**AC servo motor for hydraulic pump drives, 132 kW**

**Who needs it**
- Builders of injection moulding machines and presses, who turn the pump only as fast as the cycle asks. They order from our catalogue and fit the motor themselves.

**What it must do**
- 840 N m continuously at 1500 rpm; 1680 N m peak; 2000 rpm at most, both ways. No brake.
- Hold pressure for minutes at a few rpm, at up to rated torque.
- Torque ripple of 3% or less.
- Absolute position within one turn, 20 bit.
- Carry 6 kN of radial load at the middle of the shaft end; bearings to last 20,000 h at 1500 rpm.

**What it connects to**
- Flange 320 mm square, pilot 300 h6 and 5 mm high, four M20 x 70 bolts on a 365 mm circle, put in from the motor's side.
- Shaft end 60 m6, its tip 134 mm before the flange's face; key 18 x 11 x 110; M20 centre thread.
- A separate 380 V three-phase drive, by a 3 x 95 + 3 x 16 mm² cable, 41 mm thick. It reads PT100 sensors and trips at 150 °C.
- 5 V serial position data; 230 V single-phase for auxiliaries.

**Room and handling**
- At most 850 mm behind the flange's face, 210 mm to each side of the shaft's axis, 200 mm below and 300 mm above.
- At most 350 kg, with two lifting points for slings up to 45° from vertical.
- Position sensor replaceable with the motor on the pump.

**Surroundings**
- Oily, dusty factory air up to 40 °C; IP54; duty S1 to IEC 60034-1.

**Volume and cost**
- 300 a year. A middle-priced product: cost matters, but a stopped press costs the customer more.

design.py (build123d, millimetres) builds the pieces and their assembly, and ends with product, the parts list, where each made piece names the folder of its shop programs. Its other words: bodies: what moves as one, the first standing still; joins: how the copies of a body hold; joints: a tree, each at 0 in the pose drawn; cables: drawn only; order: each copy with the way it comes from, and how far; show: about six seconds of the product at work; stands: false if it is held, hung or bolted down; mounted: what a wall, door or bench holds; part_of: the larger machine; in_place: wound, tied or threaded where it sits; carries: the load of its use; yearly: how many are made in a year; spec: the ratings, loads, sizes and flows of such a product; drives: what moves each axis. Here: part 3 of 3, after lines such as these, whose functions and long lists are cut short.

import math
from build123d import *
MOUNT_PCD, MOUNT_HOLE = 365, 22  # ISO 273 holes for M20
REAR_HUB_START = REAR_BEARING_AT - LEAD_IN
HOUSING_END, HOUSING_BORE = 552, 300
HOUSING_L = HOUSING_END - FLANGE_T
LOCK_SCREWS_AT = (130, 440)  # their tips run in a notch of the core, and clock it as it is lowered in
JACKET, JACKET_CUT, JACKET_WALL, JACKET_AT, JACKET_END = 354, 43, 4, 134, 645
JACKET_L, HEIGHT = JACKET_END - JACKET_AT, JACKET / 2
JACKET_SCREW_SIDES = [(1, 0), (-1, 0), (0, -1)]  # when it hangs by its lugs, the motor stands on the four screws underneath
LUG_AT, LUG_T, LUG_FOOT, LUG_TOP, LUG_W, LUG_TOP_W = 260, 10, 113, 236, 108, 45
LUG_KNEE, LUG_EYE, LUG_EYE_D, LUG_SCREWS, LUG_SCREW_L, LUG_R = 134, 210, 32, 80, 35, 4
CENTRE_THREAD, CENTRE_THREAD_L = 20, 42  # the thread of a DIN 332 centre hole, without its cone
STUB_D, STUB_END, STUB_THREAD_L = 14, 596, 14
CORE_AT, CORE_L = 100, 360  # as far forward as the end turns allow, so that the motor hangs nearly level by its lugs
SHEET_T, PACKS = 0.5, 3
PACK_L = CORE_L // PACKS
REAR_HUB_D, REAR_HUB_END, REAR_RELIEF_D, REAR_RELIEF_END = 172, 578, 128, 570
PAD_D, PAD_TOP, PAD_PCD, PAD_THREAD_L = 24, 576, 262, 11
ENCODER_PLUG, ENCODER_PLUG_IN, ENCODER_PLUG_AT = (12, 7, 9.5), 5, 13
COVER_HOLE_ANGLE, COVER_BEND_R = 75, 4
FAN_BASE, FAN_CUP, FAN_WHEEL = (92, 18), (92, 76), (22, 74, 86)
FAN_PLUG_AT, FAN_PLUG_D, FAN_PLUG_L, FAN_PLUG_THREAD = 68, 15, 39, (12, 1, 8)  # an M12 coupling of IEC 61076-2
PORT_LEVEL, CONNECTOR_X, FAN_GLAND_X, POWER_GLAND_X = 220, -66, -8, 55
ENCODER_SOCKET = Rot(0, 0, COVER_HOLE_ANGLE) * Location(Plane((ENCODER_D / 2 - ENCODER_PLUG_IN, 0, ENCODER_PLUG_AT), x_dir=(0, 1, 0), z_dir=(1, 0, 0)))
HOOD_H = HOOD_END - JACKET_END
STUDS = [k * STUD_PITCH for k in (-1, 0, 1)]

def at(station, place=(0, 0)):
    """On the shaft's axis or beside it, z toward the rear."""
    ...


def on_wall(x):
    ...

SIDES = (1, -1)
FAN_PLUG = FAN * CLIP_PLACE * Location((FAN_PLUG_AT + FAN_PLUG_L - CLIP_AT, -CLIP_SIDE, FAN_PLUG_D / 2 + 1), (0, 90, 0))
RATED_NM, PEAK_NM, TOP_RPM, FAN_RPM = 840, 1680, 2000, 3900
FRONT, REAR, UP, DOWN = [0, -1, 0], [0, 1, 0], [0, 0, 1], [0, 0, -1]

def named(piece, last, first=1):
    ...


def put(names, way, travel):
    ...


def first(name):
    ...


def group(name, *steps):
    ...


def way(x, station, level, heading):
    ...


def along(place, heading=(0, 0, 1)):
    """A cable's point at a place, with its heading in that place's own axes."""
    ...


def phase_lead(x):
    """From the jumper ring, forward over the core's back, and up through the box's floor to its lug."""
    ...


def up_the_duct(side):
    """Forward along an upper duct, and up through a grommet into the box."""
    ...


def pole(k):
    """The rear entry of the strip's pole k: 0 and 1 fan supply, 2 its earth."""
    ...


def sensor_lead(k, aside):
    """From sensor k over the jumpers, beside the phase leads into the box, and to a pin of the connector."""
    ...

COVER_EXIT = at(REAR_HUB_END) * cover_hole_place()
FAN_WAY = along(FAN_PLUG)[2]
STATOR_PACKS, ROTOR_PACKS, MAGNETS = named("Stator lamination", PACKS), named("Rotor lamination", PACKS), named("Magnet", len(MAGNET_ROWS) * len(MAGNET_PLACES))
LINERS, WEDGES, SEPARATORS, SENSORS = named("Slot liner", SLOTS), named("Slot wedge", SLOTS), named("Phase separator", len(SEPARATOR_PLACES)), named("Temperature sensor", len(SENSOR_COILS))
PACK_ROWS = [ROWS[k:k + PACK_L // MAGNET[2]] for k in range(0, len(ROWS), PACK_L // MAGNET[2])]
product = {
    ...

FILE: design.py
    # Rails, all from the drive's cabinet, which also holds the fuses and the stop circuit (ramp, then safe torque off):
    #   380 V three-phase, 268 A rated, 630 A peak: a 3 x 95 + 3 x 16 mm2 XLPE drive cable (41 mm, 298 A in air of 30 C, 271 A at 40 C) through the power gland to studs U, V, W; three 70 mm2 silicone leads to the star winding
    #   earth: the supply's lug lies between the two washers of the earth screw; the four pillars bond the box to the housing, and the lid's screws the lid to the box
    #   230 V single-phase, 1.6 A, fused at 4 A: fan gland, strip poles 0, 1 and 2 (earth), three-core silicone cable, socket and plug to the fan
    #   5 V, 0.15 A and serial data: pins 1 to 5 of the encoder connector, shielded cable and plug to the encoder
    #   1 mA measuring current: pins 10 to 15 of the encoder connector, two sleeved leads to each PT100; any of them trips the drive at 150 C
    "cables": [
        *[phase_lead(x) for x in STUDS],
        {"d": 6, "finish": "green rubber", "through": [
            along(at(REAR_HUB_END) * ENCODER_SOCKET * Pos(0, 0, ENCODER_PLUG[2])), along(COVER_EXIT), along(COVER_EXIT * Pos(0, 0, 4)), along(at(605) * Rot(0, 0, COVER_HOLE_ANGLE) * Pos(75, 0), (1, 0, 0)),
            along(at(605) * Rot(0, 0, COVER_HOLE_ANGLE) * Pos(143, 0), (1, 0, 0)), *up_the_duct(-1), way(-72, 392, 228, (-0.5, -0.85, 0)), way(-84, 310, 228, FRONT),
            along(on_wall(CONNECTOR_X) * Pos(0, -3, -14))]},
        {"d": 6, "finish": "black rubber", "through": [along(FAN_PLUG * Pos(0, 0, FAN_BASE[0] / 2 - FAN_PLUG_AT - FAN_PLUG_L)), along(FAN_PLUG * Pos(0, 0, -FAN_PLUG_L))]},
        # The fan's three cores part at the strip, for poles 0, 1 and 2; the cable is drawn whole up to pole 0
        {"d": 6, "finish": "black rubber", "through": [
            along(FAN_PLUG * Pos(0, 0, FAN_PLUG_L)), *up_the_duct(1), way(15, 424, 246, (-1, 0, 0)), way(-60, 424, 246, (-1, 0, 0)), way(-95, 389, 246, FRONT), way(-95, 360, 246, FRONT),
            way(-92, 325, 226, (0.3, -0.6, -0.75)), pole(0)]},
        *[sensor_lead(k, aside) for k in range(len(SENSORS)) for aside in (-0.8, 0.8)],
    ],
    "order": [
        group("stator", first(STATOR_PACKS[0]), *[put(pack, REAR, 5) for pack in STATOR_PACKS[1:]], put(LINERS, REAR, CORE_L + 10), {"put": ["Stator winding-1"], "in_place": "wound"},
              {"put": SEPARATORS, "in_place": "tied"}, put(WEDGES, FRONT, CORE_L + 60), put(SENSORS, REAR, 20)),
        first("Housing-1"),
        put(named("Stator lock screw", len(LOCK_SCREWS_AT)), DOWN, 20),
        # The housing stands hot on its front end; the stator is lowered in along the lock screws' tips, down to the shoulder
        put("@stator", REAR, HOUSING_L),
        # The jacket goes on while the leads still hang out of the open rear end; then they are passed up behind the winding, where the opening is 24 longer
        group("jacket", first("Jacket-1"), put(named("Lug bar", 2), FRONT, 200),
              *[step for k, s in enumerate(SIDES) for step in (put(f"Lifting lug-{k + 1}", [s, 0, 0], 20), put(named("Lug screw", 2 * k + 2, 2 * k + 1), [s, 0, 0], 40))]),
        put("@jacket", REAR, HOUSING_END - JACKET_AT + 5),
        *[put(named("Jacket screw", 4 * k + 4, 4 * k + 1), [-x, 0, y], 45) for k, (x, y) in enumerate(JACKET_SCREW_SIDES)],
        *[group(f"rotor pack {k + 1}", first(pack), *[put(row, REAR, PACK_L + 2) for row in rows]) for k, (pack, rows) in enumerate(zip(ROTOR_PACKS, PACK_ROWS))],
        group("front end", first("Front shield-1"), put("Shaft seal-1", REAR, 70), put("Shield O-ring-1", REAR, 30)),
        group("rotor", first("Shaft-1"), put("Balance ring-1", REAR, STUB_END - CORE_AT + 20), put("Rotor key-1", UP, 20), put("Rotor key-2", DOWN, 20),
              *[put(f"@rotor pack {k + 1}", REAR, STUB_END - CORE_AT - k * PACK_L + 5) for k in range(PACKS)],
              put("Balance ring-2", REAR, 145), put("Rotor locknut-1", REAR, 135),
              put("Front bearing cap-1", FRONT, 220), put(["Front bearing inner ring-1", "Front bearing outer ring-1"], FRONT, 200), put("Front circlip-1", FRONT, 160),
              put(["Rear bearing inner ring-1", "Rear bearing outer ring-1"], REAR, 80), put("Rear circlip-1", REAR, 45),
              put("@front end", FRONT, 200), put(named("Hub screw seal", 4), FRONT, 20), put(named("Hub screw", 4), FRONT, 80)),
        # A fixture holds the shaft at its drive end and, by a sleeve over the rear bearing, at its far end, against the magnets' pull
        put("@rotor", FRONT, STUB_END),
        put(named("Flange screw", 8), FRONT, 70),
        group("rear end", first("Rear shield-1"), put("Shield O-ring-2", FRONT, 30), put("Wave spring-1", FRONT, 50)),
        put("@rear end", REAR, JACKET_END - REAR_HUB_START + 5),
        put([*named("Rear shield screw", 8), "Encoder insert-1"], REAR, 50),
        put(["Encoder body-1", "Encoder hub-1"], REAR, 30),
        put(["Encoder hub washer-1", *named("Encoder screw", 2)], REAR, 35),
        put("Encoder hub screw-1", REAR, 35),
        put("Encoder plug-1", along(at(REAR_HUB_END) * ENCODER_SOCKET)[2], 10),
        put("Cover O-ring-1", REAR, 40),
        group("cover", first("Encoder cover-1"), put("Cover grommet-1", along(COVER_EXIT)[2], 10)),
        put("@cover", REAR, 40),
        put(named("Cover screw", 4), REAR, 45),
        group("fan", first("Fan carrier-1"), put("Cable clip-1", REAR, 20), put("Fan plug-1", FAN_WAY, 20), put("Clip screw-1", REAR, 20), put(["Fan motor-1", "Fan impeller-1"], REAR, 20), put(named("Fan screw", 4), FRONT, 20)),
        put("@fan", REAR, JACKET_END - PAD_TOP + 5),
        put(named("Carrier screw", 4), REAR, 20),
        put("Fan socket-1", FAN_WAY, 12),
        put(["Lead collar-1", *named("Box pillar", 4), "Tail spacer-1"], UP, 45),
        put("Base gasket-1", UP, 70),
        group("box", first("Terminal box-1"), put(named("Floor grommet", 2), UP, 15), put(["Encoder connector-1", "Fan gland-1", "Power gland-1"], FRONT, 25),
              put(named("Connector screw", 4), FRONT, 15), {"put": ["Gland nut-1"], "path": [[0, 15, 0], [0, 0, 90]]}),
        put("@box", UP, 70),
        put([*named("Box screw", 4), "Tail screw-1"], UP, 135),
        group("board", first("Terminal board-1"), put(named("Terminal stud", 3), DOWN, 55), put(named("Stud nut", 3), UP, 35)),
        put("@board", UP, 70),
        put([*named("Board washer", 2), "Terminal strip-1", "Earth washer-1"], UP, 80),
        put([*named("Board screw", 2), *named("Strip screw", 2), "Earth washer-2"], UP, 80),
        put("Earth lock washer-1", UP, 80),
        put("Earth screw-1", UP, 80),
        put(named("Cable lug", 3), UP, 50),
        put(named("Terminal washer", 3), UP, 50),
        put(named("Terminal lock washer", 3), UP, 50),
        put(named("Terminal nut", 3), UP, 50),
        put("Lid gasket-1", UP, 10),
        put("Box lid-1", UP, 10),
        put(named("Lid washer", 4), UP, 10),
        put(named("Lid screw", 4), UP, 20),
        group("hood", first("Fan hood-1"), put("Rear plate-1", FRONT, 10), put("Inlet ring-1", FRONT, HOOD_H + 5), put("Finger guard-1", REAR, 10), put(named("Inlet screw", 4), REAR, 15)),
        put("@hood", REAR, HOOD_H),
        put(named("Hood screw", 4), REAR, 100),
        put("Shaft key-1", UP, 20),
    ],
    "show": [
        {"move": {"fan": 720}, "seconds": 0.5, "steady": True},
        {"move": {"shaft": 90, "fan": 1800}, "seconds": 0.75},
        {"move": {"shaft": 0, "fan": 2880}, "seconds": 0.75},
        {"move": {"shaft": 1080, "fan": 6120}, "seconds": 2.25},
        {"move": {"shaft": 360, "fan": 8640}, "seconds": 1.75},
    ],
    "stands": False,
    "mounted": ["Front shield-1"],
    "part_of": "hydraulic pump drive of an injection moulding machine",
    "carries": [{"on": ["Shaft-1"], "newtons": 6000}],
    "spec": {"grams": 315000, "volts": 380, "watts": 132000, "ip": 54, "mates": [["Front shield-1", f"PCD {MOUNT_PCD}"], ["Shaft-1", f"M{CENTRE_THREAD}"]],
             "loads": [{"joint": "shaft", "newton_metres": PEAK_NM}, {"on": "Lifting lug-1", "newtons": 3000, "way": UP, "at": [HEIGHT + LUG_T / 2, LUG_AT, HEIGHT + LUG_EYE + LUG_EYE_D / 2]},
                       {"on": "Lifting lug-2", "newtons": 2200, "way": [0.707, 0, 0.707], "at": [-HEIGHT - LUG_T / 2, LUG_AT, HEIGHT + LUG_EYE + LUG_EYE_D / 2]}]},
}
